**Background**

Rehabilitation clinics train people with weak or paralysed legs to stand and walk again. Therapists tire when they move the legs by hand. A small maker of clinic equipment wants a battery-powered walking exoskeleton that drives both hips and knees. The wearer uses crutches and an attendant walks behind.

**Goals**

- Fit wearers 160 to 190 cm tall, up to 100 kg, with hips 360 to 410 mm broad. Attendants set widths and lengths without tools.
- Let the wearer rise from a chair with about 150 N on each crutch. Each hip and knee gives 105 N m peak and turns at 120°/s or more.
- Hip: 95° forward, 15° back. Knee: 100° of bend. Ankle: 15° toes up, 20° down. The toes must not hang in the swing.
- Train for an hour on one charge, at 22 V nominal.
- If power fails, no hip or knee may give way faster than 20°/s under 105 N m. The attendant must still be able to bend the legs and seat the wearer.

**Constraints**

- Mass: 23 kg. Width: 700 mm at most at any setting, for clinic doors.
- Loads: 1000 N on one foot, and 400 N from a hand on the thigh when the wearer moves across from a wheelchair.
- It is worn with the clinic's laced canvas shoes, about 300 mm long. The bed under their insole is 15 mm above the floor.
- No gap at hip or knee may trap a 12 mm finger.
- Dry indoor use on level floors. IEC 80601-2-78 applies.
- 50 units a year, at no more than €20,000 each for parts and labour.
- The maker is a small machine and sewing workshop. Tooling may cost €5,000 in all, and one fitter builds each unit.

## Design

## What the wearer asks of the legs

Taking the thigh as 0.245 of stature and knee to sole as 0.285, wearers need 392 to 466 mm and 456 to 542 mm. I allow 370 to 490 mm from hip to knee, and 407 to 577 mm from knee to the top of the foot pad.

Rising is the hardest duty. I estimate 157 N m at each knee with the trunk leaned 30°, and 102 N m with 150 N on each crutch. The 105 N m peak is therefore only just enough.

In stance, 1000 N acts at the middle of the foot, 56 mm inside the leg frame's plane: 56 N m sideways. On the ball of the foot, 135 mm ahead of the ankle, it gives 135 N m forward.

## Four drives inside slim thighs

| Layout | At the brief's limits | Verdict |
|---|---|---|
| Screw actuator along the thigh | Over the hip's 110° a 50 mm crank needs 2 × 50 × sin 55° = 82 mm of stroke and the knee's 100° needs 77 mm, so the screws are at least 164 and 154 mm long when out | Two end to end leave 52 mm of a 370 mm thigh for motors and nuts |
| Flat motor on the gear's axis | 1 N m × 100 × 0.7 = 70 N m; motor and board reach 46 mm from the leg's plane | Too weak, and stands out |
| Flat motor beside the gear, with a belt | 1 N m × 150 × 0.7 = 105 N m, inside a cover 72 mm wide | Chosen |

The belt runs from 28 to 42 teeth, and a size 25 strain-wave set adds 100:1. The motor gives 0.5 × 150 × 0.7 = 52 N m without end, but the gear is rated 47, so 47 holds. The gear's peak is 110. At 22 V the unloaded motor turns 3750 rpm, which is 150°/s at the joint. At 105 N m it draws 1 / 0.056 = 18 A and loses 3.6 V in its 0.2 ohm, which leaves 126°/s.

A crossed-roller ring, 70 × 86 × 8, lies round the gear's cup and carries the sideways moment without a second bearing. I buy the gear as a component set and use one drive design four times, because the cost aim doesn't allow four finished actuators. Both drives sit in the thigh, so no cable crosses the knee.

## Losing power without dropping the wearer

A friction brake would hold the wearer, but then nobody could bend the legs to seat them. Free joints would collapse. I short the motor windings instead. Under 105 N m the motor sees 105 × 0.7 / 150 = 0.49 N m. With 0.2 ohm and 0.056 N m/A that is 31 rad/s, or 12°/s at the joint. This slows a descent and does not stop it, so crutches and attendant are essential.

## Lengths that cannot slip

A cam lever clamps with 4 kN. On two faces at a friction of 0.1 that holds 800 N, less than the 1000 N on one foot. The shank has one lever, and one of the thigh's two may be left open, so both have a toothed latch, in steps of 5 mm. On the shank, two round-ended teeth bear on a projected 4.3 × 0.7 mm each beside the stud's slot: 1000 / 6.0 = 166 MPa on average, or 332 on one tooth alone, without the clamp's friction. 7075 yields at about 460, but round ends bear unevenly, so the notches must be inspected after the load test. A spring lifts the latch when the lever opens. The hip width is held by friction alone, up to the same 800 N, which must be compared with the sideways push in walking, and is set with the leg's weight carried.

## A foot inside the shoe

A plate under the shoe would add its own 5 mm under the toes in the swing. I put the plate inside, in place of the insole, and hang it from a bent stirrup beside the heel.

- **Stirrup:** 6 mm sheet, ground to 5.6 at the head. 56 N m over 44 × 5.6 mm is 243 MPa. I estimate 700 MPa beside the pin's bore at the full forward moment, so it is hardened steel; 7075 would yield.
- **Footplate:** 5 mm spring steel. 70 N m ahead of the stirrup over 62 × 5 mm is 270 MPa, and nearer 370 because the stirrup supports one side more.
- **Toe lift:** the spring gives 10.2 mm × 15.6 N/mm × 17.5 mm = 2.8 N m with the foot level, against about 1.4 from foot and shoe.
- **Shank slider:** 135 N m on 1.33 cm³ beside its slot is about 100 MPa; with notches and scale groove I estimate 125. The 56 N m sideways, on 1.92 cm³, adds 29.

An M8 screw sets the toes-up stop for wearers without calf muscles.

## Pieces and how they are made

At 50 a year, €5,000 of tooling rules out moulds.

| Pieces | Material | Process |
|---|---|---|
| Thigh frames, length bars, pelvic arms, shanks | 7075-T6 | milled, anodised |
| Pelvic beam, cuff blocks | 6061-T6 | milled, anodised |
| Back plate, top bar | 6061-T6 | laser cut, drilled |
| Bearing rings | 7075-T6 | turned, then milled and drilled |
| Output flanges, input shafts | 42CrMo4 | turned, drilled, bearing seats finished |
| Stirrups | stainless 420 | laser, bent, hardened, ground |
| Footplates | spring steel | laser, hardened |
| Covers, guards, shrouds | PA12 | powder printed |
| Electronics case, battery trays and guard | 5052 | laser, bent |
| Cuff shells and pads | PET, foam | cut, rolled |
| Belt, straps, bag | fabric | cut, sewn |

Milling asks for pockets open to one side, so that the frame's bearing seats are bored in one clamping. The upper shank is hub and channel in one piece, with no joint between them to carry the bending; I estimate 110 MPa at its root under 1000 N on one foot. Printing allows thin walls with catches and screw wells.

Motors, gears, bearings, belts, levers, ratchets, buckles and battery packs are bought.

## Supply and cables

Two 22 V, 6.2 Ah packs hold 273 Wh. Rising takes an estimated 14 A a leg, 28 A in all, which one pack behind a 20 A fuse can't give. A stop button on the rucksack's back, in the attendant's reach, opens two contactors in series, and a separate line turns each drive's bridge off.

One harness runs from the rucksack to each hip's drive board. It loops behind the pelvic beam for the width setting and crosses the hip over its axis. A second one, coiled in the thigh, goes on to the knee's board and takes up 120 mm of length. Each leg is fused at 15 A, or 330 W. Both joints at 47 N m and full speed would draw 2 × 8 A at 22 V, or 352 W, so the controller must limit them.

## Building and servicing

The fitter builds each drive into its frame, then bolts on the pelvic arm or shank. The thigh halves join by bar, latch and levers. The legs slide into the finished back frame. Harnesses are plugged, except the hip encoders' leads, and the stop circuit is tested before the lid, thigh covers and textiles go on.

The outer thigh cover pulls off by hand to reach the levers. The bag folds up for packs and fuses, which lie behind a screwed guard and lid.

## Against the brief

The model that follows doesn't yet have the changes called for in this table. They must be made before it is released, and the buyer must have answered on the mass.

| Target | Verdict |
|---|---|
| Stature, hip breadth | Met: lengths above; 318 to 458 mm between the trims |
| Setting without tools | Met for widths and lengths; the ankle stop needs a hex key |
| 105 N m, 120°/s | Not shown: at 22 V the sums give 105 N m and 126°/s, but on an assumed 70% efficiency and cold windings, so both must be measured on a warm drive; slower on a nearly flat pack, and not both joints of a leg at full power |
| Rising with crutches | To be tested: 102 of 105 N m |
| Joint ranges | Met: hip 108° and 21°, knee 112°, or 105° with its stop moved, ankle 20° and 25° |
| Toes in the swing | To be tested: 2.8 against 1.4 N m |
| One hour at 22 V | To be tested: allows 273 W on average |
| Power failure | 12°/s by calculation, 17 if the gear lost nothing; warm windings and seating to be tested |
| 23 kg | Missed: estimated 25.7 kg with shoes. Back plate, pelvic beam and covers must lose what their loads allow, at the cost of more milling; would the buyer accept what then remains of the 2.7 kg excess? |
| 700 mm width | Met: 606 mm at the widest setting |
| 1000 N on one foot | To be tested, once and over repeated steps, above all the stirrup's eye, whose 700 MPa still needs a fatigue sum |
| 400 N on the thigh | To be tested; the frame lies 2.5 mm under the cover's top and catches it, except between the thigh's two frames, up to 122 mm apart, where past the cuff block's 20 mm only the bar lies below, 10.6 mm down: the load must be tried there too |
| Clinic shoes | Fit to be tested; only the plate, its screws, filler and pad, and the lower part of the stirrup go inside |
| Dry indoor use, level floors | Drawn for that alone: the case lid has open vents, and no sum here covers slopes or steps |
| 12 mm finger | Missed: at short thigh settings the cover passes the pelvic corner block at about 7 mm; past 98° of bend the knee cap leaves its hood by up to 14 mm. The cover's hip end must be cut back until it clears the block by more than 12 mm at the shortest setting, and what that bares at the longest must be checked with the same finger. The knee's stop must come in from 112° to 105°, where the hood's gap is 14 mm × 7° / 14° = 7 mm and the brief's 100° is still met |
| IEC 80601-2-78 | To be tested |
| €20,000, €5,000 tooling | Not costed: parts, outside work, jigs and the fitter's hours must be priced before release; served by one drive design, bought gear sets and no moulds |

The long cover also leaves the hip shroud's edge bare at the longest thigh settings. I keep the cover in one length, but this stays open: if the 12 mm finger can be caught between that edge and the shortened cover, the shroud must reach further under it.

design.py (build123d, millimetres) builds the pieces and their assembly, and ends with product, the parts list, where each made piece names the folder of its shop programs. Its other words: bodies: what moves as one, the first standing still; joins: how the copies of a body hold; joints: a tree, each at 0 in the pose drawn; stops: copies that meet at the end of a range; couples: gears, screws, belts and cables; followers: pushed along until they touch; springs: their two ends; order: each copy with the way it comes from, and how far; show: about six seconds of the product at work; yearly: how many are made in a year; spec: the ratings, loads, sizes and flows of such a product; drives: what moves each axis; tools: tool points with their payload; balances: it walks, flies, swims or balances; harnesses: wires and cables with their ends, holds and runs, cut to length. Part 1 of 4:

FILE: design.py
"""Hips and knees are driven, the ankles are sprung
and hip width, thighs and shanks are set to the wearer. +x is its left; it faces -y."""
import math
from functools import cache

from build123d import *


def sin(degrees):
    return math.sin(math.radians(degrees))


def cos(degrees):
    return math.cos(math.radians(degrees))


def polar(radius, angle, about=(0, 0)):
    return (about[0] + radius * cos(angle), about[1] + radius * sin(angle))


def bolt_circle(diameter, count, start=0, about=(0, 0)):
    return [polar(diameter / 2, start + 360 * k / count, about) for k in range(count)]


# ---------------------------------------------------------------- skeleton
LEG_X, THIGH, SHANK, ANKLE_Z, INSOLE_Z = 252, 455, 330, 105, 15
DROOP, LEAN = 12, 18  # thighs below level, shanks behind plumb
KNEE_Y, KNEE_Z = -THIGH * cos(DROOP), ANKLE_Z + SHANK * cos(LEAN)
HIP_Z, ANKLE_Y = KNEE_Z + THIGH * sin(DROOP), KNEE_Y + SHANK * sin(LEAN)
HIP_BENT, KNEE_BENT = 90 - DROOP, 90 - DROOP + LEAN
HIP_FLEXION, HIP_EXTENSION, KNEE_FLEXION, KNEE_EXTENSION, TOES_UP, TOES_DOWN = 108, 21, 112, 2, 20, 25
COVER_HALF_W = 36
WIDTH_TRAVEL = [width / 2 - (LEG_X - COVER_HALF_W) for width in (320, 460)]
THIGH_TRAVEL = [length - THIGH for length in (370, 490)]
SHANK_TRAVEL = [length - SHANK - ANKLE_Z + INSOLE_Z for length in (420, 590)]  # from the knee to the footplate's underside
CLEAR = {2.5: 2.7, 3: 3.4, 4: 4.5, 5: 5.5, 6: 6.6}  # clearance holes
DOWEL_HOLE = {4: 3.98, 6: 5.97, 10: 9.97}  # reamed for a press fit
SLIDE_PLAY, LEAD_IN, BEARING_FIT, SEAT_PLAY = 0.2, 0.3, 0.01, 0.02

# ---------------------------------------------------------------- joint drive: X along the thigh, Y to the front, Z outward
LINK_Z, LINK_FACE, RING_Z, FRAME_Z, WEB_Z, FRAME_TOP = -26, -16.5, -16, -8, 6.5, 11.5
HOUSING_D, HUB_D, NECK_HALF = 100, 74, 28
ROLLER_BORE, ROLLER_D, ROLLER_W, ROLLER_Z, ROLLER_LIP = 70, 86, 8, -14, 81  # crossed-roller ring RA7008
LINK_PILOT, PILOT_FIT, SPACER_BORE, SPACER_D = ROLLER_BORE + 0.04, 23.99, 80, 84.6
CLAMP_GAP, NOSE_FLOAT, RING_DOWEL_HOLE = 0.2, 0.3, 4.1  # ring and link bear on the roller's rings alone, whatever their width
RING_TOP, FLANGE_FACE = FRAME_Z - CLAMP_GAP, LINK_FACE + CLAMP_GAP
GEAR_D, GEAR_W, SPLINE_W, CUP_D, GEAR_PILOT, GEAR_RATIO = 85, 17, 10, 62.5, 24, 100  # flat strain-wave set, size 25
CUP_Z, SPLINE_Z, CUP_BOSS, WAVE_Z, WAVE_WEB = WEB_Z - GEAR_W, WEB_Z - SPLINE_W, 3, 0, 3
BEARINGS = {"688": (8, 10.6, 16, 5), "6801": (12, 14.9, 21, 5)}  # sealed, clearance C3; bore, inner ring, outside, width
MAIN_SEAT, NOSE_SEAT = BEARINGS["6801"][2] + SEAT_PLAY, BEARINGS["688"][2] + SEAT_PLAY / 2  # the first is bonded in, the second floats
NOSE_BEARING_Z, MAIN_BEARING_Z = -12.5, 5.5
BELT_PITCH, BELT_W, BELT_T, BELT_CENTRES, BELT_SKEW = 3, 6, 1.3, 89.75, 10  # belt 285-3GT-6
GEAR_TEETH, MOTOR_TEETH, PULLEY_Z, PULLEY_W, SHAFT_FLAT = 42, 28, 12.5, 8, 1
SET_SCREW_TURNS = (0, 90)  # on the flat, and beside it
MOTOR_D, MOTOR_L, MOTOR_SHAFT, MOTOR_POST = 68, 25, 8, 2.5
MOTOR_AT = polar(BELT_CENTRES, -BELT_SKEW)
MOTOR_SCREWS, BOARD_SCREWS = bolt_circle(46, 4), bolt_circle(54, 3, 60)
SPLINE_SCREWS, CUP_SCREWS, WAVE_SCREWS = bolt_circle(79, 12, 15), bolt_circle(32, 9), bolt_circle(30, 4, 45)
RING_CIRCLE, LINK_CIRCLE = 93, 54
LINK_SCREWS, LINK_DOWEL = bolt_circle(LINK_CIRCLE, 6, 30), (LINK_CIRCLE / 2, 0)
SWING = {"hip": (270 - HIP_FLEXION, 270 + HIP_EXTENSION), "knee": (180 - KNEE_EXTENSION, 180 + KNEE_FLEXION)}  # the link's heading
RIDGE = {kind: sum(ends) / 2 - 180 for kind, ends in SWING.items()}  # heading of the bearing ring's stop ridge
RING_SCREWS = [polar(RING_CIRCLE / 2, side * angle) for angle in (17, 51, 92, 127, 162) for side in (1, -1)]  # from the ridge's middle
RING_DOWELS = [polar(RING_CIRCLE / 2, angle) for angle in (110, -110)]
STOP_Z, OVERRUN, BUFFER_D, BUFFER_L, BUFFER_X, BUFFER_PROUD = -21, 1, 3, 4, 33.5, 0.5
ENCODER_POSTS, ENCODER_Z, ENCODER_T = [polar(RING_CIRCLE / 2, a) for a in (12, -12)], -29, 1
BOARD_T, DRIVE_BOARD_W, DRIVE_BOARD_END, LEG_SOCKET_Y, SOCKET_PEG = 1.6, 64, 43, 22, 3.85
DRIVE_BOARD_Z = WEB_Z - MOTOR_L - MOTOR_POST
GUARD_FEET, GUARD_FOOT, GUARD_Z, GUARD_T = [(-15, 26), (-15, -26), (108, 16), (108, -16)], 2, 21, 1.2
ENCODER_CAP_D, ENCODER_CAP_SEAT = 57, 0.8
SHUTTER_END, SHUTTER_HALF, SHUTTER_SCREWS = 200, 28, [(99, -44.5), (117, -31)]
CABLE_D, CLAMP_BORE_Z, CLAMP_H, CLAMP_SCREW_Y = 5.7, 7.3, 11.5, 8
THIGH_CLAMPS, ARM_CLAMP = [(68, 22, 15), (120, 13, 0)], 76  # x, y, heading

# ---------------------------------------------------------------- thigh frames and length bar
FRAME_END, GUIDE_END, FRAME_REAR = 130, 238, -49.5
BAR_Y, BAR_W, BAR_T, BAR_START, BAR_END, GUIDE_WALL = 37, 24, 20, 74, 318, 8
GUIDE_REAR, GUIDE_FRONT = BAR_Y - BAR_W / 2 - GUIDE_WALL, BAR_Y + BAR_W / 2 + GUIDE_WALL
BAR_SCREWS, THIGH_LEVERS = [(x, BAR_Y) for x in (85, 103, 121)], [(x, BAR_Y) for x in (192, 226)]
STUD_SLOT, STUD_HOLE, NUT_L, NUT_W, NUT_T, TICK_STEP, TICK_DEPTH = 6.5, 6.2, 16, 11, 6, 5, 0.25
LENGTH_STUD, WIDTH_STUD, CAM_STROKE, NOTCH_W, NOTCH_DEPTH, TOOTH_H = 40, 30, 1.5, 3, 1.4, 1.3
TOOTH_LEAD, LIFTER_D, LIFTER_SUNK, SHANK_LIFTER_X, SHANK_LATCH_END = 0.6, 5.5, 2.5, -11, -16
LIFTERS = {"Thigh": (0.8, 14, 25.5), "Shank": (0.8, 14, 24.5)}  # latch springs, 10 N shut and 6 N open: wire, coils, free length
THIGH_LATCH_X, THIGH_LATCH_W = (THIGH_LEVERS[0][0] + THIGH_LEVERS[1][0]) / 2, 18
BLOCK_SCREWS = [(x, y) for x in (202, 232) for y in (GUIDE_REAR + 4, GUIDE_FRONT - 4)]
BLOCK_Z, BOSS_Y, BOSS_L, BOSS_W, CUFF_PITCH, COVER_PITCH = -28.5, 34, 32, 16, 20, 48
HOOD_SCREWS, HOOD_TAB, COVER_POST = [(46, 53), (54, 53)], 8, (122, 2)

# ---------------------------------------------------------------- thigh cover, about its middle
COVER_Y, COVER_HALF_D, CROWN_R, COVER_WALL, COVER_TOP_WALL, COVER_SEAM = 4, 58, 365, 3, 2.5, 28
COVER_END = [(193, 61), (263.5, 20), (248, -53), (156, -59)]
TRIM_EDGE = [(173, 61), (243, 19), (228, -45), (152, -50), (156, -59)]
PANEL_EDGE = [(186, 53), *TRIM_EDGE[1:4], (118, -17)]
TRIM_PROUD, PANEL_T, SEAM, COVER_GAP, TRIM_NOTCH = 0.8, 1, 0.2, 0.5, ((183, -58), (193, -57.5), 7)
FORK_HALF, KNEE_OPENING, HIP_OPENING = 29, -150, 65  # the underside is open where shank and pelvic arm swing
COVER_CATCHES, CATCH_W, CATCH_T, CATCH_Z, CATCH_BARB = [(-135, 1), (-30, 1), (76, 1), (-135, -1), (-75, -1)], 14, 1.8, 18, 0.6  # x, top or bottom
CAP_OUTSIDE = [(29, 30.6), (45, 28.8), (53, 22.3)]  # radius, half width
CAP_INSIDE, CAP_JOINT = [(29, 29), (44.3, 27.2), (51.3, 21.5)], (93, 96)
CAP_PLATE_R, CAP_PLATE_HALF, CAP_REAR, CAP_BACK, CAP_FRONT, CAP_SEAM, SHROUD_FRONT = 55, 17, -42, -32, 145, -8, 126
CAP_NECK = [(25, -25, 35, 28.4, 6), (66, -25, 38, 28.4, 8), (78, -25, 38, 24.5, 17)]  # x, rear, front, half width, corner
HOOD_RIDGE = [(34, 59), (-7, 59), (-25, 53.5), (-40, 43.5)]
SHROUD_NECK = [(20, 48, 28.4, 8), (44, 46, 28.4, 10), (52, 40, 28.4, 15), (61, 40.5, 28.4, 9), (69, 37, 28.4, 14),
               (78, 38, 28.4, 9), (86, 37.5, 26.5, 14), (95, 41, 28, 8), (103, 36, 24.5, 11), (111.5, 38, 25.5, 6)]  # x, top, half width, corner
SHROUD_HEM = [(19, -21), (36, -40), (35, -44), (43, -55, 6), (64, -54, 30), (88, -41, 30), (112, -36)]
SHROUD_CREASES = [((56, 26), (44, -50)), ((58, 8), (62, -48)), ((72, 22), (54, -48))]
SKIN_WALL, SHROUD_SCREWS = 1.6, [(60, 39.6), (88, 38.6)]  # x, skin
HIP_NOSE_R = 107  # of the inner trim, about the hip at the shortest thigh: 21 short of the pelvic slider's tongue
KNEE_SHUTTER_R, KNEE_SHUTTER_ARC, KNEE_SHUTTER_Z, KNEE_SHUTTER_SCREWS = 50.7, 150, -23, [(63, 6.5), (63, -6.5)]
KNEE_GUARD_ARC, KNEE_GUARD_SCREWS = (-160, -29), [(79, -43), (99, -44.5)]

# ---------------------------------------------------------------- shank, from the knee down
FAIRING = [(78.5, -25, 37, 23, 17), (150, -26.5, 35, 22, 17), (260, -30, 31, 19, 12.5), (368, -30, 30.5, 17.5, 10.5)]
FAIRING_WALL, HEEL_NOTCH, ANKLE_ARCH = 2, 15, (26, 21)  # above the ankle; the arch's half width
SLIDER_D, SLIDER_W, SLIDER_L, SLIDER_FILLET = 26, 22, 279, 6
CRANK_R, CRANK_FILLET, HUB_END, NECK_TAPER = 54, 4, 64.5, (40, 56)
CHANNEL_END, CHANNEL_HALF, CHANNEL_BACK, CUFF_SEAT_Z, SHANK_BLOCK_W = 277, 19, -15, -19, 24
KEEPER_START, KEEPER_T, SHANK_LEVER, CAP_SCREW, CAP_LUG = 156, 1.5, 250, 70, 20.5
FAIRING_SCREWS = [(96, CHANNEL_HALF, 24.3), (140, CHANNEL_HALF, 25.3)]  # x, metal, skin
KEEPER_SCREWS = [(x, y) for x in (162, 192, 218, 234, 262, 272) for y in (16, -16)]
SCALE_W, SCALE_T, SCALE_Z = 4, 0.8, 6.6
LEVER_WASHER_D, LEVER_WASHER_T, LEVER_SPIGOT, LEVER_NUT_D, LEVER_NUT_T, LEVER_NUT_LIFT = 16, 3, 2, 21, 4.5, 0.5
LEVER_LIFT = LEVER_SPIGOT + LEVER_NUT_LIFT  # of a thrust washer on its knurled nut
FORK_D, FORK_W, FORK_H, FORK_STEP, FORK_END, FORK_ROOF, FORK_ROOT, FORK_BEVEL = 53, 28, 48, 30, 17, 12, 3, 3
BLADE_T, LINER_T, LINER_BOND, BLADE_PLAY, LINER_R, PIN_D, BUSH_D = 5.6, 1.2, 0.03, 0.14, 16.5, 10, 12  # blade and liners are ground
FORK_GAP = BLADE_T + BLADE_PLAY + 2 * (LINER_T + LINER_BOND)
BALL_D, BALL_Y, BALL_TRACK, SPRING_BORE = 14, -17.5, 0, 14.5
SPRING_SEAT, SPRING_WIRE, SPRING_COILS, SPRING_FREE = 42, 2.2, 9, 47.5  # 2.8 N m with the foot level, against 1.4 of foot and shoe
BALL_TOP, BALL_H, BALL_LOW = ((BALL_TRACK + BALL_D / 2 + BALL_Y * sin(TOES_DOWN + toes)) / cos(TOES_DOWN + toes) for toes in (-TOES_DOWN, LEAN, TOES_UP))
SPRING_FOOT = BALL_H + math.sqrt((BALL_D / 2) ** 2 - (BALL_D / 2 - SPRING_WIRE) ** 2)
ANKLE_STOP_D, ANKLE_STOP_L, ANKLE_STOP_PITCH, ANKLE_STOP_Y, ANKLE_STOP_TIP, EAR_R = 8, 25, 1.25, 19, 10, 15
EAR_CENTRE = (ANKLE_STOP_Y + 1.5, ANKLE_STOP_TIP - EAR_R)  # of the front ear's crown, with the toes right up
ANKLE_STOP_TRAVEL = EAR_CENTRE[1] * (1 - cos(TOES_UP)) + EAR_CENTRE[0] * sin(TOES_UP)  # screwed in so far, it holds the shank upright

# ---------------------------------------------------------------- foot
STIRRUP_T, STIRRUP_R, STIRRUP_NECK, STIRRUP_SPAN, STIRRUP_REACH, STIRRUP_EAR, HORN_TOP = 6, 14, 22, (-22, 65), 68, 28, 11.4
STIRRUP_DROP, JOGGLE_ANGLE, JOGGLE_R, JOGGLE_FLAT = 18, 60, 9, 8  # under the fork it steps inward, over the shoe's collar
FOOTPLATE_T, FOOTPLATE_IN, FOOT_SCREWS, FOOT_PAD_T, ANKLE_PAD_T = 5, 56, (-10, 55), 2, 3  # room for an ankle 78 wide beside the pad
FOOTPLATE = [(-70, 31, 28), (68, 31, 100), (135, 40, 60), (178, 26, 26)]  # x, half width, corner
SHOE_X = LEG_X - FOOTPLATE_IN + 5
SHOE_PLAN = [(0, 0), (0.03, 0.5), (0.11, 0.82), (0.25, 0.88), (0.45, 0.92), (0.68, 1), (0.86, 0.76), (0.97, 0.32), (1, -0.15),
             (0.97, -0.62), (0.86, -0.95), (0.68, -1.02), (0.45, -0.88), (0.25, -0.86), (0.11, -0.82), (0.03, -0.5)]
SOLE = [(0, -88, 211, 50), (4, -90, 213, 52), (22, -90, 213, 52), (23, -89, 212, 51), (24, -90, 213, 52), (29, -90, 213, 52)]  # height, heel, toe, half width
UPPER = [(26, -86, 208, 48), (38, -86, 203, 48), (47, -85, 172, 48), (55, -84, 128, 48), (66, -81, 99, 48), (81, -77, 74, 48), (97, -71, 52, 46)]
CANVAS_T, WELT_D, BINDING_W, VAMP_X = 2.5, 2, 5, 122
EYESTAY = [(42, 29), (60, 29), (80, 29), (98, 28), (115, 26), (136, 15), (144, -5), (136, -25), (115, -35), (98, -37), (80, -38), (60, -38), (42, -38)]
ARCH = [(-22, -1), (-16, 4), (20, 3), (60, -1)]
COLLAR = [(-95, 92), (-55, 85), (-12, 70), (22, 73), (46, 95)]
LACES = [(124, 57), (109, 63), (95, 70), (81, 78), (67, 87)]

# ---------------------------------------------------------------- cuffs: outer radius, width, place of the straps, screws ahead of the centre, ratchet
CUFFS = {"thigh": (78, 104, 27, 40, 52), "shank": (59, 62, 20, 0, 50)}
CUFF_OVAL, LADDER_TAIL = {"thigh": 16, "shank": 0}, {"thigh": [(35, 61), (76, 86)], "shank": [(90, 59)]}  # at the least hip width the thigh shells pass 30 apart
STAY_T, STAY_W = 4, {"thigh": 28, "shank": 36}
SHELL_T, CUFF_PAD_T, BAND_T, BAND_W, LADDER_T, LADDER_W, LADDER_R = 3, 6, 2, 20, 2, 18, 20
THIGH_CUFF_Z, SHANK_CUFF_Z, SHANK_CUFF_X, RIVET_BELOW, RIVET_PITCH = -37, -25.5, 110, 32, 12
CUFF_PAD_START, FLAP_START, FLAP_T, FLAP_R = 30, 45, 3, 22

# ---------------------------------------------------------------- pelvis and back
ARM_END, CORNER_HALF, CORNER_H, CORNER_T = 112, 22, 72, 36
CORNER_SCREWS, CORNER_DOWEL, CORNER_CABLE = [(x, y) for x in (13, -4) for y in (19, -19)], (10, 0), (-11, 0)
TONGUE_H, TONGUE_T, TONGUE_L, WIDTH_LEVER, WIDTH_NUT_T = 50, 20, 177, 150, 10
BEAM_HALF, BEAM_FLOOR, BEAM_ROW = 168, 6, 30.5
BACK_Y = ARM_END + CORNER_T - TONGUE_T
BEAM_SCREWS = [(x, y) for x in (-158, -95, -35, 35, 95, 158) for y in (BEAM_ROW, -BEAM_ROW)]
PLATE_T, PLATE_HALF, PLATE_TOP, POST_X, POST_T, POST_FOOT, POST_SCREWS = 4, 125, 366, 119, 12, 20, (58, 230, 335)
PLATE_SCREWS = [(x, y) for x in (POST_X, -POST_X) for y in POST_SCREWS]
PAD_SCREWS = [(x, y) for x in (98, -98) for y in (62, 300)]
STRAP_CLAMP, STRAP_PITCH, ANCHOR_AT, ANCHOR_W, ANCHOR_T, STRAP_END = (47, 18, 2), 31, 100, 50, 2, 12
ANCHOR_SCREWS = [(x, ANCHOR_AT + side * STRAP_PITCH / 2) for x in (POST_X, -POST_X) for side in (1, -1)]
LOOP_WASHER = (5.3, 15, 1)
TOP_BAR_SPAN, TOP_BAR_T, TOP_BAR_SCREW = (-3, 25), 8, 4.5  # behind the back plate's rear face
SEAT_PAD = (280, 84, 10)
SHEET_T, CASE_HALF, CASE_LOW, CASE_HIGH, CASE_DEPTH, CASE_LIP = 1.5, 104, 86, 226, 92, 16
CASE_SCREWS = [(x, y) for x in (-70, 70) for y in (100, 212)]
CASE_LID_SCREWS = [(x, y) for x in (-85, 85) for y in (CASE_LOW - 9, CASE_HIGH + 9)]
LEG_PORT, PACK_PORT = (45, 60), (86, 55)  # x, depth
POWER_BOARD, POWER_AT, POWER_HOLES = (190, 74), 127, [(x, y) for x in (-90, -40, 40, 90) for y in (-28, 28)]
CENTRAL_BOARD, CENTRAL_AT, CENTRAL_HOLES = (96, 52), 193, [(x, y) for x in (-43, 43) for y in (-21, 21)]
STANDOFF_H, STOP_AT, SWITCH_AT, JACK_AT = 8, (0, 190), (55, 190), (-55, 190)
PACK, PACK_ROWS, TRAY_H, TRAY_PLAY, PACK_PAD, TRAY_SCREW, PACK_STRAP_X = (155, 48, 56), (274, 329), 24, 1, 5, 62, 35
TRAY_SCREWS = [(x, y) for x in (TRAY_SCREW, -TRAY_SCREW) for y in PACK_ROWS]
PACK_GUARD_T, PACK_GUARD_SPAN, PACK_GUARD_DEPTH, PACK_GUARD_LEGS = 2, (243, 360), 73, 72  # half width of its top and bottom
PACK_GUARD_SCREWS = [(12, 285), (12, 318)]  # behind the back plate, height
PLATE_TAPS = CASE_SCREWS + TRAY_SCREWS + PAD_SCREWS
PAD_BOARD_T, PAD_FOAM_T, CLOTH_T, PAD_SEAMS = 4, 25, 1, (-82, 0, 82)
PAD_EDGE = [(140, 48, 20), (140, 160, 200), (134, 215, 200), (148, 305, 150), (172, 352, 16), (140, 374, 40)]  # x, height over the hips, corner
BAG_HALF, BAG_SEAM, BAG_LOW, BAG_TOP, BAG_DEPTH, BAG_TOP_R, BAG_LOW_R = 135, 126, 50, 375, 98, 58, 16
BELT_CENTRE, BELT_CLOTH, BELT_R, BELT_START = (18, 48), 5, 123, 21  # each wing begins so many degrees from the front
BELT_STEPS = [(90 - BELT_START, BELT_R), 70]
BELT_EDGES = [(0, 23, 64), (50, 23, 76), (110, 38, 112), (165, 50, 140), (222, 54, 146)]  # along it, lower and upper edge
WAIST_W, WAIST_AT, WAIST_SEWN, WAIST_TURN, WAIST_TAIL = 38, 43, 48, 4, 80  # width, height, degrees; both tails let the girth out from 800 to 1120
SHOULDER_SPLAY, SHOULDER_T, SHOULDER_PAD_T, SHOULDER_PAD_W = 23, 5, 6, 60
SHOULDER_ROOT = (POST_X - STRAP_END * sin(SHOULDER_SPLAY) - STRAP_PITCH / 2 * cos(SHOULDER_SPLAY), 148)  # its outer screw stands over the post
SHOULDER_STEPS = [25, (55, 22), 45, (-55, 99), 12, (-90, 89), 28, (-27, 149), 42]
SHOULDER_EDGES = [(0, -30, 30), (90, -33, 33), (200, -36, 36), (340, -35, 35), (415, -29, 29), (468, -28, 28), (489, -19, 19)]
WEB_W, WEB_T, CHEST_AT, CHEST_TAIL, LOWER_STRAP, STRAP_TAIL, STUD_AT = 25, 1.5, 358, 205, 144, 150, 26
BUCKLE_BAR, BUCKLE_PITCH, TAB_LAP, TAB_FREE, LOOP_BEHIND = 4, 16, 38, 24, 12


# ================================================================ sketches and features
def disc(diameter, *centres):
    with BuildSketch() as sketch:
        with Locations(*(centres or [(0, 0)])):
            Circle(diameter / 2)
    return sketch.sketch


def outline(corners):
    """A polygon; a corner with a third number is rounded by that radius."""
    points = [c[:2] for c in corners]
    area = sum(a[0] * b[1] - a[1] * b[0] for a, b in zip(points, points[1:] + points[:1]))
    with BuildSketch() as sketch:
        Polygon(*(points if area > 0 else points[::-1]), align=None)
        for x, y, radius in (c for c in corners if len(c) > 2 and c[2]):
            fillet(sketch.vertices().sort_by_distance((x, y, 0))[0], radius)
    return sketch.sketch


def rect(x0, x1, y0, y1, radius=0):
    return outline([(x0, y0, radius), (x1, y0, radius), (x1, y1, radius), (x0, y1, radius)])


def centred(length, width, radius=0, at=(0, 0)):
    return rect(at[0] - length / 2, at[0] + length / 2, at[1] - width / 2, at[1] + width / 2, radius)


def about_x(half):
    return outline([*half, *((c[0], -c[1], *c[2:]) for c in reversed(half))])


def about_y(half):
    return outline([*half, *((-c[0], *c[1:]) for c in reversed(half))])


def slot(a, b, width):
    with BuildSketch() as sketch:
        SlotCenterPoint(((a[0] + b[0]) / 2, (a[1] + b[1]) / 2), b, width)
    return sketch.sketch


def stud_slot(x0, x1, y=0):
    """The slot whose ends stop an M6 stud at x0 and at x1."""
    play = (STUD_SLOT - 6) / 2
    return slot((x0 + play, y), (x1 - play, y), STUD_SLOT)


def sector(start, end, radius=200):
    return outline([(0, 0), *(polar(radius, start + (end - start) * k / 4) for k in range(5))])


def belt_shape(large, small):
    """Two circles, on the gear and on the motor, and their common tangents."""
    angle, far = math.degrees(math.acos((large - small) / BELT_CENTRES)), (BELT_CENTRES, 0)
    with BuildSketch() as sketch:
        with BuildLine():
            ThreePointArc(polar(large, angle), (-large, 0), polar(large, -angle))
            Line(polar(large, -angle), polar(small, -angle, far))
            ThreePointArc(polar(small, -angle, far), polar(small, 0, far), polar(small, angle, far))
            Line(polar(small, angle, far), polar(large, angle))
        make_face()
    return sketch.sketch


def grown(shape, by, kind=Kind.ARC):
    with BuildSketch() as sketch:
        add(shape)
        offset(amount=by, kind=kind)
    return sketch.sketch


ALONG_X = Plane.YZ  # sketches in (y, z)
ALONG_Y = Plane((0, 0, 0), (1, 0, 0), (0, 1, 0))  # sketches in (x, -z)


def pad(sketch, z0, z1, plane=Plane.XY, mode=Mode.ADD):
    extrude(plane.offset(z0) * sketch, amount=z1 - z0, dir=plane.z_dir, mode=mode)


def pocket(sketch, z0, z1, plane=Plane.XY):
    pad(sketch, z0, z1, plane, Mode.SUBTRACT)


def trim_to(sketch, plane=Plane.XY):
    pad(sketch, -600, 600, plane, Mode.INTERSECT)


def drill(diameter, centres, z0=-300, z1=300, plane=Plane.XY):
    pocket(disc(diameter, *centres), z0, z1, plane)


def spin(profile, mode=Mode.ADD, start=0, end=360, at=Location()):
    """Revolves (radius, z) corners about Z."""
    revolve(at * Rot(0, 0, start) * (Plane.XZ * outline(profile)), Axis.Z.located(at), end - start, mode=mode)


def ring(bore, outside, z0, z1):
    spin([(bore / 2, z0), (outside / 2, z0), (outside / 2, z1), (bore / 2, z1)])


def countersink(size, at):
    """The seat of an ISO 10642 head, whose face lies at the place given."""
    head, hole = 1.12 * size, CLEAR[size] / 2
    spin([(0, 5), (head, 5), (head, 0), (hole, hole - head), (hole, -12), (0, -12)], Mode.SUBTRACT, at=at)


def engrave(ticks, z, plane=Plane.XY):
    """V-grooves (x, y0, y1) in the face at height z."""
    for x, y0, y1 in ticks:
        groove = outline([(x - 2 * TICK_DEPTH, -z - TICK_DEPTH), (x, TICK_DEPTH - z), (x + 2 * TICK_DEPTH, -z - TICK_DEPTH)])
        pocket(groove, y0, y1, Plane(plane.origin, plane.x_dir, plane.y_dir))


def scale_ticks(start, travel, edge):
    return [(start + k * TICK_STEP, edge - (3 if k % 2 else 5), edge + 1) for k in range(round((travel[1] - travel[0]) / TICK_STEP) + 1)]


def notch_row(start, travel):
    """A notch for each of a latch's two teeth at every step of a setting."""
    return [start + k * TICK_STEP for k in range(-1, round((travel[1] - travel[0]) / TICK_STEP) + 2)]


def cross_slots(places, length, width=NOTCH_W):
    with BuildSketch() as sketch:
        with Locations(*((x, 0) for x in places)):
            SlotCenterToCenter(length - NOTCH_W, width, rotation=90)
    return sketch.sketch


def drum(profile):
    """The whole section of a drum from its (radius, half width) corners."""
    half = [(0, profile[0][1]), *profile]
    return [*half, *((r, -z) for r, z in reversed(half))]


def limb_sections(rows, wall=0, past=0):
    """Rounded sections across X; with a wall, those of the room inside, which runs past both ends."""
    shifts = [-past, *[0] * (len(rows) - 2), past]
    return [ALONG_X.offset(x + shift) * rect(y0 + wall, y1 - wall, wall - half, half - wall, corner - wall)
            for (x, y0, y1, half, corner), shift in zip(rows, shifts)]


# A strip is a list of steps along its middle: a straight length, or (angle, inner radius). It starts along X and bends toward +Z.
def step_length(step, thickness):
    return math.radians(abs(step[0])) * (step[1] + thickness / 2) if isinstance(step, tuple) else step


def strip_length(steps, thickness):
    return sum(step_length(step, thickness) for step in steps)


def along(steps, thickness, distance=math.inf):
    """The place on a strip's middle at that distance from its start."""
    at = Location()
    for step in steps:
        run = max(min(distance, step_length(step, thickness)), 0)
        distance -= run
        if isinstance(step, tuple):
            radius = math.copysign(step[1] + thickness / 2, step[0])
            at = at * Pos(0, 0, radius) * Rot(0, -math.degrees(run / radius), 0) * Pos(0, 0, -radius)
        else:
            at = at * Pos(run, 0, 0)
    return at


def strip(steps, thickness):
    """A strip's edge view, to be padded ALONG_Y."""
    def point(distance, side):
        spot = (along(steps, thickness, distance) * Pos(0, 0, side * thickness / 2)).position
        return (spot.X, -spot.Z)

    with BuildSketch() as sketch:
        with BuildLine():
            start = 0
            for step in steps:
                end = start + step_length(step, thickness)
                for side in (1, -1):
                    if isinstance(step, tuple):
                        ThreePointArc(point(start, side), point((start + end) / 2, side), point(end, side))
                    else:
                        Line(point(start, side), point(end, side))
                start = end
            for distance in (0, end):
                Line(point(distance, 1), point(distance, -1))
        make_face()
    return sketch.sketch


def edges_at(rows, distance):
    """Both edges of a shaped strip, on smooth curves through its rows."""
    k = min(sum(row[0] <= distance for row in rows), len(rows) - 1) - 1
    span = rows[k + 1][0] - rows[k][0]
    t, edges = (distance - rows[k][0]) / span, []
    for i in (1, 2):
        rates = [(b[i] - a[i]) / (b[0] - a[0]) for a, b in zip(rows, rows[1:])]
        slopes = [rates[0], *(2 * p * q / (p + q) if p * q > 0 else 0 for p, q in zip(rates, rates[1:])), rates[-1]]
        edges.append((1 - t) ** 2 * ((1 + 2 * t) * rows[k][i] + t * span * slopes[k]) + t * t * ((3 - 2 * t) * rows[k + 1][i] + (t - 1) * span * slopes[k + 1]))
    return edges


def strip_sections(steps, thickness, rows, count):
    distances = [strip_length(steps, thickness) * k / count for k in range(count + 1)]
    return [along(steps, thickness, d) * (ALONG_X * rect(*edges_at(rows, d), -thickness / 2, thickness / 2)) for d in distances]


def other_hand(piece, plane=Plane.XZ):
    with BuildPart() as part:
        add(piece)
        mirror(about=plane, mode=Mode.REPLACE)
    return part.part


# ================================================================ covers
def crown(inset):
    """The lens between the thigh cover's two crowned sides."""
    return disc(2 * (CROWN_R - inset), (0, COVER_HALF_W - CROWN_R)) & disc(2 * (CROWN_R - inset), (0, CROWN_R - COVER_HALF_W))


def cover_section(side_inset, top_inset):
    top, seam = COVER_HALF_D - top_inset, COVER_SEAM
    return crown(side_inset) & about_x([(top, seam), (top - 12, seam + 12), (10 - top, seam + 12), (-top, seam + 2)])


@cache
def cover_tube(proud):
    with BuildPart() as part:
        pad(cover_section(-proud, -proud) - cover_section(COVER_WALL, COVER_TOP_WALL), -280, 280, ALONG_X)
        for x0, x1 in ((-281, KNEE_OPENING), (HIP_OPENING, 281)):
            pocket(rect(x0, x1, -70, -40), -FORK_HALF, FORK_HALF)
    return part.part


@cache
def cover_shell():
    """Both halves of the thigh cover between the trims, with the recesses of the side panels."""
    with BuildPart() as recesses:
        pad(about_y([(PANEL_EDGE[0][0] + 80, PANEL_EDGE[0][1]), (260, -52), (154, -52), PANEL_EDGE[-1]]), -50, 50)
        pocket(crown(PANEL_T), -300, 300, ALONG_X)
    with BuildPart() as part:
        add(cover_tube(0))
        trim_to(about_y(TRIM_EDGE))
        add(recesses.part, mode=Mode.SUBTRACT)
    return part.part


def catch_barb(side):
    """Ramped both ways, so that the outer cover is pushed on and pulled off by hand"""
    wall = COVER_HALF_D - COVER_TOP_WALL
    return outline([(side * (wall - 0.4), CATCH_Z - 2), (side * (wall + CATCH_BARB), CATCH_Z), (side * (wall - 0.4), CATCH_Z + 1)])


@cache
def make_left_inner_cover():
    boss = (0, BOSS_Y - COVER_Y)
    with BuildPart() as part:
        add(cover_shell())
        pocket(centred(600, 200), COVER_SEAM, 60)
        pad(centred(COVER_PITCH + 12, BOSS_W + 8, 4, boss), -32.6, BLOCK_Z)  # seat on the cuff block
        pocket(centred(BOSS_L + 0.6, BOSS_W + 0.6, 4.3, boss), -50, 0)
        for x in (-COVER_PITCH / 2, COVER_PITCH / 2):
            countersink(4, Pos(x, boss[1], BLOCK_Z - 4.5) * Rot(180, 0, 0))
        drill(CLEAR[4], [(COVER_POST[0] - THIGH / 2, -COVER_POST[1])], -70, -50, ALONG_Y)
        for x, side in COVER_CATCHES:
            pocket(catch_barb(side), x - CATCH_W / 2 - SEAM, x + CATCH_W / 2 + SEAM, ALONG_X)
    return part.part


def make_right_inner_cover():
    return other_hand(make_left_inner_cover())


@cache
def make_left_outer_cover():
    """Pulls off sideways without a tool, to reach the length levers while the robot sits."""
    inside = COVER_HALF_D - COVER_TOP_WALL
    with BuildPart() as part:
        add(cover_shell())
        pocket(centred(600, 200), -60, COVER_SEAM + COVER_GAP)
        pad(rect(-160, 160, inside - 5, inside - 3), 25, 30.4)  # stiffening lip
        for x, side in COVER_CATCHES:
            pad(centred(CATCH_W, CATCH_T, at=(x, side * (inside - CATCH_T / 2))), CATCH_Z - 2, 30.4)
            pad(catch_barb(side), x - CATCH_W / 2, x + CATCH_W / 2, ALONG_X)
    return part.part


def make_right_outer_cover():
    return other_hand(make_left_outer_cover())


@cache
def end_trim():
    """It parts on the cover's seam, so that each half of the cover comes off sideways with its share."""
    inside, tip, heel = COVER_HALF_D - COVER_TOP_WALL, Vector(COVER_END[1]), Vector(COVER_END[2])
    with BuildPart() as part:
        add(cover_tube(TRIM_PROUD))
        trim_to(outline([*COVER_END, *reversed(TRIM_EDGE[:-1])]))
        nose = Plane(tip, (0, 0, 1), tip - heel)
        for side in (1, -1):  # the bevels of its nose
            pocket(outline([(side * 34.2, 0.5), (side * 37.2, -17), (side * 40, 0.5)]), -90, 20, nose)
        pocket(slot(*TRIM_NOTCH), -60, 60)  # a fingertip's hold, to pull a half of the cover off
        pad(rect(170, 190, inside - 1.6, inside), -22, 8)  # tab under the cover's top
    return part.part


def trim_between(z0, z1):
    with BuildPart() as part:
        add(end_trim())
        pad(centred(600, 200), z0, z1, mode=Mode.INTERSECT)
    return part.part


def make_right_trim():
    """At the knee."""
    return trim_between(-60, COVER_SEAM)


def make_left_trim():
    return other_hand(make_right_trim())


def make_left_hip_trim():
    """Its inner nose is only a narrow edge, so that it closes on nothing as a short thigh swings past the pelvis."""
    with BuildPart() as part:
        add(make_right_trim())
        pocket(centred(600, 200) - disc(2 * HIP_NOSE_R, (THIGH / 2 + THIGH_TRAVEL[0], -COVER_Y)), -60, 0)
    return part.part


def make_right_hip_trim():
    return other_hand(make_left_hip_trim())


def make_left_trim_cheek():
    """At the left hip and the right knee."""
    return trim_between(COVER_SEAM + COVER_GAP, 60)


def make_right_trim_cheek():
    return other_hand(make_left_trim_cheek())


def panel_outline():
    return grown(about_y(PANEL_EDGE), -0.4, Kind.INTERSECTION)


def panel_window():
    return centred(COVER_PITCH + 12, BOSS_W + 2, 5, (0, BOSS_Y - COVER_Y))


@cache
def make_outer_panel():
    with BuildPart() as part:
        pad(crown(0) - crown(PANEL_T), -280, 280, ALONG_X)
        pad(panel_outline(), 0, 50, mode=Mode.INTERSECT)
    return part.part


def make_inner_panel():
    with BuildPart() as part:
        add(make_outer_panel())
        pocket(panel_window(), 0, 50)
    return part.part


def screw_well(x, z, floor, mouth):
    """A boss along Y from a cover's wall to the metal, sunk for an M4 head"""
    way = math.copysign(1, mouth)
    pad(disc(12, (x, -z)), *sorted((floor, mouth)), ALONG_Y)
    drill(8, [(x, -z)], *sorted((floor + 3 * way, mouth + 9 * way)), ALONG_Y)
    drill(CLEAR[4], [(x, -z)], *sorted((0, mouth)), ALONG_Y)


@cache
def knee_shell():
    """The two lower segments of the knee: they ride on the shank and slide under the hood."""
    rim = CAP_OUTSIDE[-1][0]
    plate = [(rim - 1, CAP_PLATE_HALF + 3), (CAP_PLATE_R, CAP_PLATE_HALF), (CAP_PLATE_R, -CAP_PLATE_HALF), (rim - 1, -CAP_PLATE_HALF - 3)]
    with BuildPart() as part:
        spin(drum(CAP_OUTSIDE), start=CAP_REAR - 5, end=CAP_FRONT + 5)
        loft(limb_sections(CAP_NECK), ruled=True)
        for side in (1, -1):  # the joint between its two plates runs down both flanks
            spin([*((r, side * (half - 0.5)) for r, half in CAP_OUTSIDE), (rim, side * 35), (CAP_OUTSIDE[0][0], side * 35)], Mode.SUBTRACT, *CAP_JOINT)
        for start, end in ((40, CAP_JOINT[0]), (CAP_JOINT[1], CAP_FRONT + 5)):
            spin(plate, start=start, end=end)
        loft([ALONG_X.offset(x) * about_x([(y - 8, half + 5), (y, half)]) for x, y, half in ((36, 39, 17), (75, 41, 12))])
        spin(drum(CAP_INSIDE), Mode.SUBTRACT, start=CAP_REAR - 10, end=CAP_FRONT + 10)
        loft(limb_sections(CAP_NECK, SKIN_WALL, 0.1), ruled=True, mode=Mode.SUBTRACT)
        trim_to(sector(CAP_REAR, CAP_FRONT) - disc(2 * CAP_OUTSIDE[0][0] + 1))
    return part.part


CAP_LUGS = [(CAP_SCREW, CAP_LUG), (CAP_SCREW, -CAP_LUG)]


def knee_lugs():
    """Here the cap is screwed to its back"""
    with BuildPart() as part:
        for x, z in CAP_LUGS:
            pad(slot((x, z), (x, 2 * z), 8.6), -40, 0, ALONG_Y)
        loft(limb_sections(CAP_NECK, SKIN_WALL / 2), ruled=True, mode=Mode.INTERSECT)
    return part.part


def make_knee_cap():
    with BuildPart() as part:
        add([knee_shell(), knee_lugs()])
        trim_to(rect(-100, 100, CAP_SEAM, 100))
        pad(disc(8, (CAP_SCREW, 0)), CHANNEL_HALF + SEAM, 38, ALONG_Y)  # takes a knock on the knee
        drill(4, CAP_LUGS, CAP_SEAM, CAP_SEAM + 6.5, ALONG_Y)
    return part.part


def make_knee_back():
    with BuildPart() as part:
        add([knee_shell(), knee_lugs()])
        trim_to(sector(CAP_BACK, 0) & rect(-100, 100, -100, CAP_SEAM))
        pocket(rect(0, NECK_TAPER[1] + 1, -50, 2 - CHANNEL_HALF), -40, 40)  # the shutter closes this
        screw_well(CAP_SCREW, 0, -CHANNEL_HALF, CAP_NECK[1][1] + SKIN_WALL / 2)
        drill(6.2, CAP_LUGS, -40, CAP_SEAM - 3, ALONG_Y)
        drill(CLEAR[3], CAP_LUGS, -40, 0, ALONG_Y)
    return part.part


@cache
def make_right_knee_shutter():
    """Turns with the shank and keeps fingers from the hard stop; in bending it runs in between gear housing and motor"""
    flank = shank_outline()
    foot = (grown(flank, SKIN_WALL) - flank) & rect(0, HUB_END, -50, 0)
    with BuildPart() as part:
        pad((disc(2 * (KNEE_SHUTTER_R + SKIN_WALL)) & sector(-KNEE_SHUTTER_ARC, 0)) - flank, KNEE_SHUTTER_Z, FRAME_Z - 0.7)
        pad(foot, KNEE_SHUTTER_Z, SLIDER_W / 2 - SEAM)
        pad(rect(NECK_TAPER[1] + 5, KNEE_SHUTTER_SCREWS[0][0] + 4, -CHANNEL_HALF - SKIN_WALL, -CHANNEL_HALF), 5 - CAP_LUG, CAP_LUG - 5)
        pad(rect(0, HUB_END, -CHANNEL_HALF - SKIN_WALL, -CHANNEL_HALF), SLIDER_W / 2 + SEAM, -KNEE_SHUTTER_Z)
        drill(2 * KNEE_SHUTTER_R, [(0, 0)])
        drill(CLEAR[3], KNEE_SHUTTER_SCREWS, plane=ALONG_Y)
        drill(12.6, [(CAP_SCREW, 0)], plane=ALONG_Y)
    return part.part


def make_left_knee_shutter():
    return other_hand(make_right_knee_shutter())


@cache
def make_left_knee_guard():
    """Closes the thigh cover behind the knee: a drum over the gear's outer side, and an apron round the motor"""
    rim, hug, heads = HOUSING_D / 2, MOTOR_D / 2 + 1.5, FRAME_TOP + 2
    belt_guard = Rot(0, 0, -BELT_SKEW) * belt_shape(24.8, 18.3)
    inside = disc(2 * hug, MOTOR_AT) + outline([(0, 0), polar(70, KNEE_GUARD_ARC[1]), MOTOR_AT])
    reach = outline([(30, -10), MOTOR_AT, polar(60, 251, MOTOR_AT), (30, -70)])
    apron = lambda core: (grown(core, SKIN_WALL) - core) & reach
    with BuildPart() as part:
        pad(apron(inside), -SHUTTER_HALF, FRAME_TOP)
        pad(apron(inside + belt_guard), FRAME_TOP, SHUTTER_HALF)
        drill(HOUSING_D + 0.6, [(0, 0)], -40, FRAME_TOP)
        drill(2 * (KNEE_SHUTTER_R + SKIN_WALL + 0.8), [(0, 0)], -40, FRAME_Z)
        drill(2 * CAP_PLATE_R, [(0, 0)], GUARD_Z, 40)
        drill(HOUSING_D - 1, [(0, 0)])
        spin([(rim - 2, FRAME_TOP), (rim, FRAME_TOP), (rim, 21.5), (44.5, 26), (42, 26), (rim - 2, 21)], start=KNEE_GUARD_ARC[0], end=KNEE_GUARD_ARC[1])
        drill(7.4, turned_by(RING_SCREWS, RIDGE["knee"]), FRAME_TOP, heads)  # the drum stands between the ring's screw heads
        pad((disc(2 * hug + 1, MOTOR_AT) & rect(60, 90, FRAME_REAR, -30)) + rect(80, 104, FRAME_REAR, -39, 3), FRAME_TOP, FRAME_TOP + GUARD_FOOT)
        pocket(belt_guard, FRAME_TOP, 40)
        drill(10.2, [(MOTOR_AT[0] + MOTOR_SCREWS[3][0], MOTOR_AT[1] + MOTOR_SCREWS[3][1])])
        drill(CLEAR[3], KNEE_GUARD_SCREWS)
    return part.part


def make_right_knee_guard():
    return other_hand(make_left_knee_guard())


@cache
def make_left_knee_hood():
    """The knee's top segment, on the thigh."""
    def section(x, y):
        r = math.hypot(x, y)
        return Plane((0, 0, 0), (x, y, 0), (y, -x, 0)) * about_x([(r - 11, 29.3), (r - 4, 24.8), (r, 18.5)])

    with BuildPart() as part:
        loft([section(*corner) for corner in HOOD_RIDGE], ruled=True)
        pad(rect(26, 59, 48.5, 57.5, 2), FRAME_TOP, FRAME_TOP + HOOD_TAB)
        spin(drum([(29, 31.3), (45, 29.6), (53.7, 22.7), (CAP_PLATE_R + 0.7, 17.3)]), Mode.SUBTRACT)
        pocket(centred(1.5, 2, at=(6, HOOD_RIDGE[0][1])), -30, 30)  # the joint between its two plates
        drill(CLEAR[3], HOOD_SCREWS)
    return part.part


def make_right_knee_hood():
    return other_hand(make_left_knee_hood())

def make_hip_shroud():
    neck = [(x, -90, *rest) for x, *rest in SHROUD_NECK]
    with BuildPart() as part:
        spin(drum([*CAP_OUTSIDE, (55.5, 16), (54, 9), (56, 3)]), start=CAP_REAR, end=SHROUD_FRONT + 5)
        loft(limb_sections(neck), ruled=True)
        spin(drum(CAP_INSIDE), Mode.SUBTRACT, start=CAP_REAR + 3, end=SHROUD_FRONT + 10)
        loft(limb_sections(neck, SKIN_WALL, 0.1), ruled=True, mode=Mode.SUBTRACT)
        trim_to(sector(0, SHROUD_FRONT) + outline([(0, 0), *SHROUD_HEM, (ARM_END, 0)]) - disc(2 * CAP_OUTSIDE[0][0] + 1))
        for side in (1, -1):
            for crease in SHROUD_CREASES:
                pocket(slot(*crease, 2), *sorted((side * 27.9, side * 32)))
        for x, skin in SHROUD_SCREWS:
            screw_well(x, 0, NECK_HALF, skin)
    return part.part


@cache
def make_right_fairing():
    with BuildPart() as part:
        loft(limb_sections(FAIRING))
        loft(limb_sections(FAIRING, FAIRING_WALL, 0.5), mode=Mode.SUBTRACT)
        pocket(centred(BOSS_L + 1, SHANK_BLOCK_W + 1, 4.5, (SHANK_CUFF_X, 0)), -40, 0)
        window = rect(SHANK_LEVER - 90, SHANK_LEVER - 6, -11, 11, 6) + centred(60, 13.6, at=(SHANK_LEVER, 0)) + rect(CHANNEL_END - 4, CHANNEL_END + 12, -10, 10, 4)
        pocket(window, -50, 0, ALONG_Y)  # for finger, lever, nut and scale; its waist keeps the thrust washer in
        end = FAIRING[-1][0]  # its outer side comes down to the shoe's collar; its inner side clears stirrup and ankle bone
        pocket(outline([(end + 1, -16), (end + 1, 40), (end - 17, 40)]), -30, 30)
        pocket(outline([(SHANK + 2, -40), (SHANK + 8, 40), (end + 1, 40), (end + 1, -40)]), -30, 4.5)
        pocket(rect(SHANK - ANKLE_ARCH[0], end + 20, -ANKLE_ARCH[1], ANKLE_ARCH[1], 16), -30, 0)
        pocket(rect(SHANK - HEEL_NOTCH, end + 9, -4.5, 4.5, 2), -50, 0, ALONG_Y)
        for x, wall, skin in FAIRING_SCREWS:
            screw_well(x, 0, -wall, -skin)
    return part.part


def make_left_fairing():
    return other_hand(make_right_fairing())


# ================================================================ shoes
def shoe_section(z, heel, toe, half, wall=0):
    plan = [(heel + wall + t * (toe - heel - 2 * wall), w) for t, w in SHOE_PLAN]
    with BuildSketch(Plane.XY.offset(z)) as sketch:
        with BuildLine():
            Spline([(x, w * (half - wall)) for x, w in plan], periodic=True)
        make_face()
    return sketch.sketch


def lace(x, z, skew):
    with BuildPart() as part:
        with BuildLine() as path:
            ThreePointArc((x - 9 - skew, 20, z - 4), (x, -5, z + 2.5), (x - 7 + skew, -30, z - 4))
        with BuildSketch(Plane(path.line @ 0, z_dir=path.line % 0)):
            Circle(3.2)
        sweep()
        for end, way in ((0, 1), (1, -1)):  # eyelets
            pad(disc(9.5), -4, 1.5, Plane(path.line @ end, z_dir=(0.5, way * 0.3, 1)))
    return part.part


def welt(canvas, points, toward):
    """A raised seam through those points, thrown on to the canvas."""
    spots = [canvas.find_intersection_points(Axis(at, toward))[0][0] for at in points]
    with BuildPart() as part:
        with BuildLine() as path:
            Spline(spots)
        with BuildSketch(Plane(path.line @ 0, z_dir=path.line % 0)):
            Circle(WELT_D / 2)
        sweep()
    return part.part


@cache
def make_left_shoe():
    with BuildSketch() as collar:
        with BuildLine():
            rim = Spline([(x, -z) for x, z in COLLAR])
            Polyline([(x, -z) for x, z in (COLLAR[-1], (70, 95), (70, 120), (-95, 120), COLLAR[0])])
        make_face()
    with BuildPart() as part:
        loft([shoe_section(*row) for row in UPPER])
        canvas = part.part
        seams = [welt(canvas, [(x, y, 120) for x, y in EYESTAY], (0, 0, -1))]
        for side in (1, -1):
            seams.append(welt(canvas, [(VAMP_X, side * 70, z) for z in (27, 35, 43, 48, 52)], (0, -side, 0)))
            seams.append(welt(canvas, [(at.X, side * 70, -at.Y - BINDING_W) for at in (rim @ (k / 10) for k in range(2, 10))], (0, -side, 0)))
        add(seams)
        for k, (x, z) in enumerate(LACES):
            add(lace(x, z, 3 * (-1) ** k))
        loft([shoe_section(*row) for row in SOLE], ruled=True)
        inside = [shoe_section(z - 2 + 3 * (z > 90), *rest, CANVAS_T) for z, *rest in UPPER]
        loft(inside, mode=Mode.SUBTRACT)
        loft([shoe_section(INSOLE_Z, *UPPER[0][1:], CANVAS_T), inside[0]], mode=Mode.SUBTRACT)  # its insole is taken out
        pocket(collar.sketch, -70, 70, ALONG_Y)
        pocket(outline([(x, -z) for x, z in ARCH]), -70, 70, ALONG_Y)
    return part.part


def make_right_shoe():
    return other_hand(make_left_shoe())


# ================================================================ cuffs
def cuff_steps(kind, inset=0, thickness=SHELL_T, short=0):
    """From the front of the flat side, round the back of the leg, to the tongue that carries the ratchets."""
    radius, oval = CUFFS[kind][0], CUFF_OVAL[kind]
    inner = radius - inset - thickness
    return [radius - 12 + oval - short, (90, inner - 12 - oval), 12, (180, inner), radius - 26 - oval]


def cuff_holes(kind):
    """(distance along the shell, across it, diameter): two heads of mounting screws, four strap rivets, two ratchet screws, the stay's rivet."""
    (radius, _, strap, ahead, ratchet), steps = CUFFS[kind], cuff_steps(kind)
    tongue = strip_length(steps, SHELL_T) + 26 - ratchet
    pairs = ((radius - 24 - ahead, CUFF_PITCH / 2, 10.5), (RIVET_BELOW - 24, strap, 4.2), (RIVET_BELOW - 24 + RIVET_PITCH, strap, 4.2), (tongue, strap, CLEAR[4]))
    return [*((distance, side * across, diameter) for distance, across, diameter in pairs for side in (1, -1)),
            (strip_length(steps[:2], SHELL_T) + steps[2] / 2, 0, 4.2)]


def stay_steps(kind):
    return [*cuff_steps(kind, -STAY_T, STAY_T)[:3], (45, CUFFS[kind][0])]


def stay_holes(kind):
    holes, steps = cuff_holes(kind), stay_steps(kind)
    return [*((distance, across, CLEAR[5]) for distance, across, _ in holes[:2]), *holes[2:6], (strip_length(steps[:2], STAY_T) + steps[2] / 2, 0, 4.2)]


def stay_plan(kind):
    """Laid flat: a paddle under screws and strap rivets, and a tail."""
    steps, paddle, tail = stay_steps(kind), CUFFS[kind][2] + 7, STAY_W[kind] / 2
    return about_x([(1, paddle, 4), (28, paddle, 8), (steps[0] - 7, tail + 8, 10), (steps[0] - 2, tail, 3), (strip_length(steps, STAY_T), tail)])


def cuff_stay(kind):
    """Carries the drive's force round the back of the limb"""
    with BuildPart() as part:
        pad(strip(stay_steps(kind), STAY_T), -50, 50, ALONG_Y)
        trim_to(stay_plan(kind))
        for distance, across, diameter in stay_holes(kind):
            drill(diameter, [(0, across)], -STAY_T, STAY_T, Plane(along(stay_steps(kind), STAY_T, distance)))
    return part.part


def make_thigh_cuff_stay():
    return cuff_stay("thigh")


def make_shank_cuff_stay():
    return cuff_stay("shank")


def cuff_shell(kind):
    half = CUFFS[kind][1] / 2
    with BuildPart() as part:
        pad(strip(cuff_steps(kind), SHELL_T), -half, half, ALONG_Y)
        fillet([e for e in part.edges() if abs(e.length - SHELL_T) < 0.01 and e.center().X < 5], 8)
        for distance, across, diameter in cuff_holes(kind):
            drill(diameter, [(0, across)], -SHELL_T, SHELL_T, Plane(along(cuff_steps(kind), SHELL_T, distance)))
    return part.part


def cuff_pad_steps(kind):
    return cuff_steps(kind, SHELL_T, CUFF_PAD_T, CUFF_PAD_START)


def cuff_pad_width(kind):
    return CUFFS[kind][1] + 6


def cuff_band_steps(kind):
    """On the shank the bands begin behind the wide stay."""
    radius = CUFFS[kind][0]
    return [(45, radius - 12 - CUFF_OVAL[kind]), 12, (160, radius)] if kind == "thigh" else [(113, radius)]


def cuff_flap_steps(kind):
    """From the pad on the flat side, over the rivets and under the toothed straps, to lie inside the tongue."""
    inner = CUFFS[kind][0] - SHELL_T - CUFF_PAD_T - FLAP_T
    return [FLAP_START + 12 - FLAP_R, (90, FLAP_R), inner - FLAP_R - CUFF_OVAL[kind], (70, inner)]


def plain_strip(steps, thickness, width):
    with BuildPart() as part:
        pad(strip(steps, thickness), -width / 2, width / 2, ALONG_Y)
    return part.part


def make_thigh_cuff():
    return cuff_shell("thigh")


def make_shank_cuff():
    return cuff_shell("shank")


def make_thigh_cuff_pad():
    return plain_strip(cuff_pad_steps("thigh"), CUFF_PAD_T, cuff_pad_width("thigh"))


def make_shank_cuff_pad():
    return plain_strip(cuff_pad_steps("shank"), CUFF_PAD_T, cuff_pad_width("shank"))


def make_thigh_cuff_band():
    return plain_strip(cuff_band_steps("thigh"), BAND_T, WEB_W)


def make_shank_cuff_band():
    return plain_strip(cuff_band_steps("shank"), BAND_T, BAND_W)


def make_thigh_cuff_flap():
    return plain_strip(cuff_flap_steps("thigh"), FLAP_T, cuff_pad_width("thigh"))


def make_shank_cuff_flap():
    return plain_strip(cuff_flap_steps("shank"), FLAP_T, cuff_pad_width("shank"))


RATCHET_BASE, LADDER_PITCH, LADDER_TOOTH = 5, 4, 1.2


def toothed_strap(kind):
    """Its origin is the first rivet's hole. Drawn tight: its tail lets a thigh cuff out to a girth of 600, a shank cuff to 440."""
    (radius, *_, ratchet), behind = CUFFS[kind], RIVET_PITCH + 8
    steps = [RIVET_BELOW + behind + RATCHET_BASE - LADDER_R, (90, LADDER_R), ratchet - 5, *LADDER_TAIL[kind]]
    start, first = Pos(-behind, 0, 0), strip_length(steps[:2], LADDER_T)
    roots = [first + k * LADDER_PITCH for k in range(int(strip_length(steps[2:], LADDER_T) / LADDER_PITCH) + 1)]
    teeth = [*((at, LADDER_T / 2 + high) for at in roots for high in (0, LADDER_TOOTH))][1:-1] + [(at, 0) for at in reversed(roots)]
    corners = [(start * along(steps, LADDER_T, at) * Pos(0, 0, -high)).position for at, high in teeth]
    with BuildPart() as part:
        add(start * plain_strip(steps, LADDER_T, LADDER_W))
        pad(outline([(c.X, -c.Z) for c in corners]), 2 - LADDER_W / 2, LADDER_W / 2 - 2, ALONG_Y)
        drill(4.2, [(0, 0), (-RIVET_PITCH, 0)], -5, 5)
    return part.part


def make_ratchet():
    """It stands on z = 0; the strap comes in from -X."""
    with BuildPart() as part:
        pad(outline([(-18, 0), (18, 0), (18, -9, 3), (6, -18, 5), (-6, -13, 3), (-18, -15, 4)]), -12, 12, ALONG_Y)
        pocket(rect(-20, 20, -30, -RATCHET_BASE), -9.5, 9.5, ALONG_Y)
        pad(outline([(0, -9, 2), (11, -9, 2), (15, -14), (30, -15, 1), (30, -18, 1), (10, -21, 8), (0, -17, 3)]), -9.5, 9.5, ALONG_Y)  # lever
        pad(outline([(-15, -8.2), (-7, -8.2), (-9, -14, 2), (-21, -20, 1), (-22, -17, 1), (-15, -13)]), -9.5, 9.5, ALONG_Y)  # pawl
        pocket(slot((17, 0), (22, 0), 10), 12, 30)
        for x, z in ((6, 12), (-12, 10)):
            pad(disc(5, (x, -z)), -13, 13, ALONG_Y)
        drill(4, [(0, 0)], 0, RATCHET_BASE)
    return part.part


# ================================================================ rucksack: X across, Y up from the hip axis, Z to the front
def pad_outline():
    return about_y(PAD_EDGE)


def pack_strap_span():
    reach = PACK[1] / 2 + TRAY_PLAY + SHEET_T
    return PACK_ROWS[0] - reach, PACK_ROWS[1] + reach


def pad_board_blank():
    low, high = pack_strap_span()
    strap_ways = [rect(x - 14, x + 14, low - 6, high + 6, 4) for x in (PACK_STRAP_X, -PACK_STRAP_X)]
    anchor_ways = [centred(60, ANCHOR_W + 2, 2, (side * (POST_X - STRAP_END + 29), ANCHOR_AT)) for side in (1, -1)]
    return pad_outline() - disc(CLEAR[4], *PLATE_TAPS) - disc(11, *PLATE_SCREWS) - strap_ways - anchor_ways


def make_pad_board():
    with BuildPart() as part:
        pad(pad_board_blank(), 0, PAD_BOARD_T)
    return part.part


def back_foam_blank():
    return pad_outline() - disc(18, *PAD_SCREWS, *ANCHOR_SCREWS)


def make_back_foam():
    with BuildPart() as part:
        pad(back_foam_blank(), 0, PAD_FOAM_T)
    return part.part


def seat_pad_blank():
    return centred(*SEAT_PAD[:2], 12, (0, 2)) - disc(10, *BEAM_SCREWS)


def make_seat_pad():
    """Skinned, closed-cell foam between the sacrum and the back plate; the screws' heads lie deep in it"""
    with BuildPart() as part:
        pad(seat_pad_blank(), 0, SEAT_PAD[2])
    return part.part
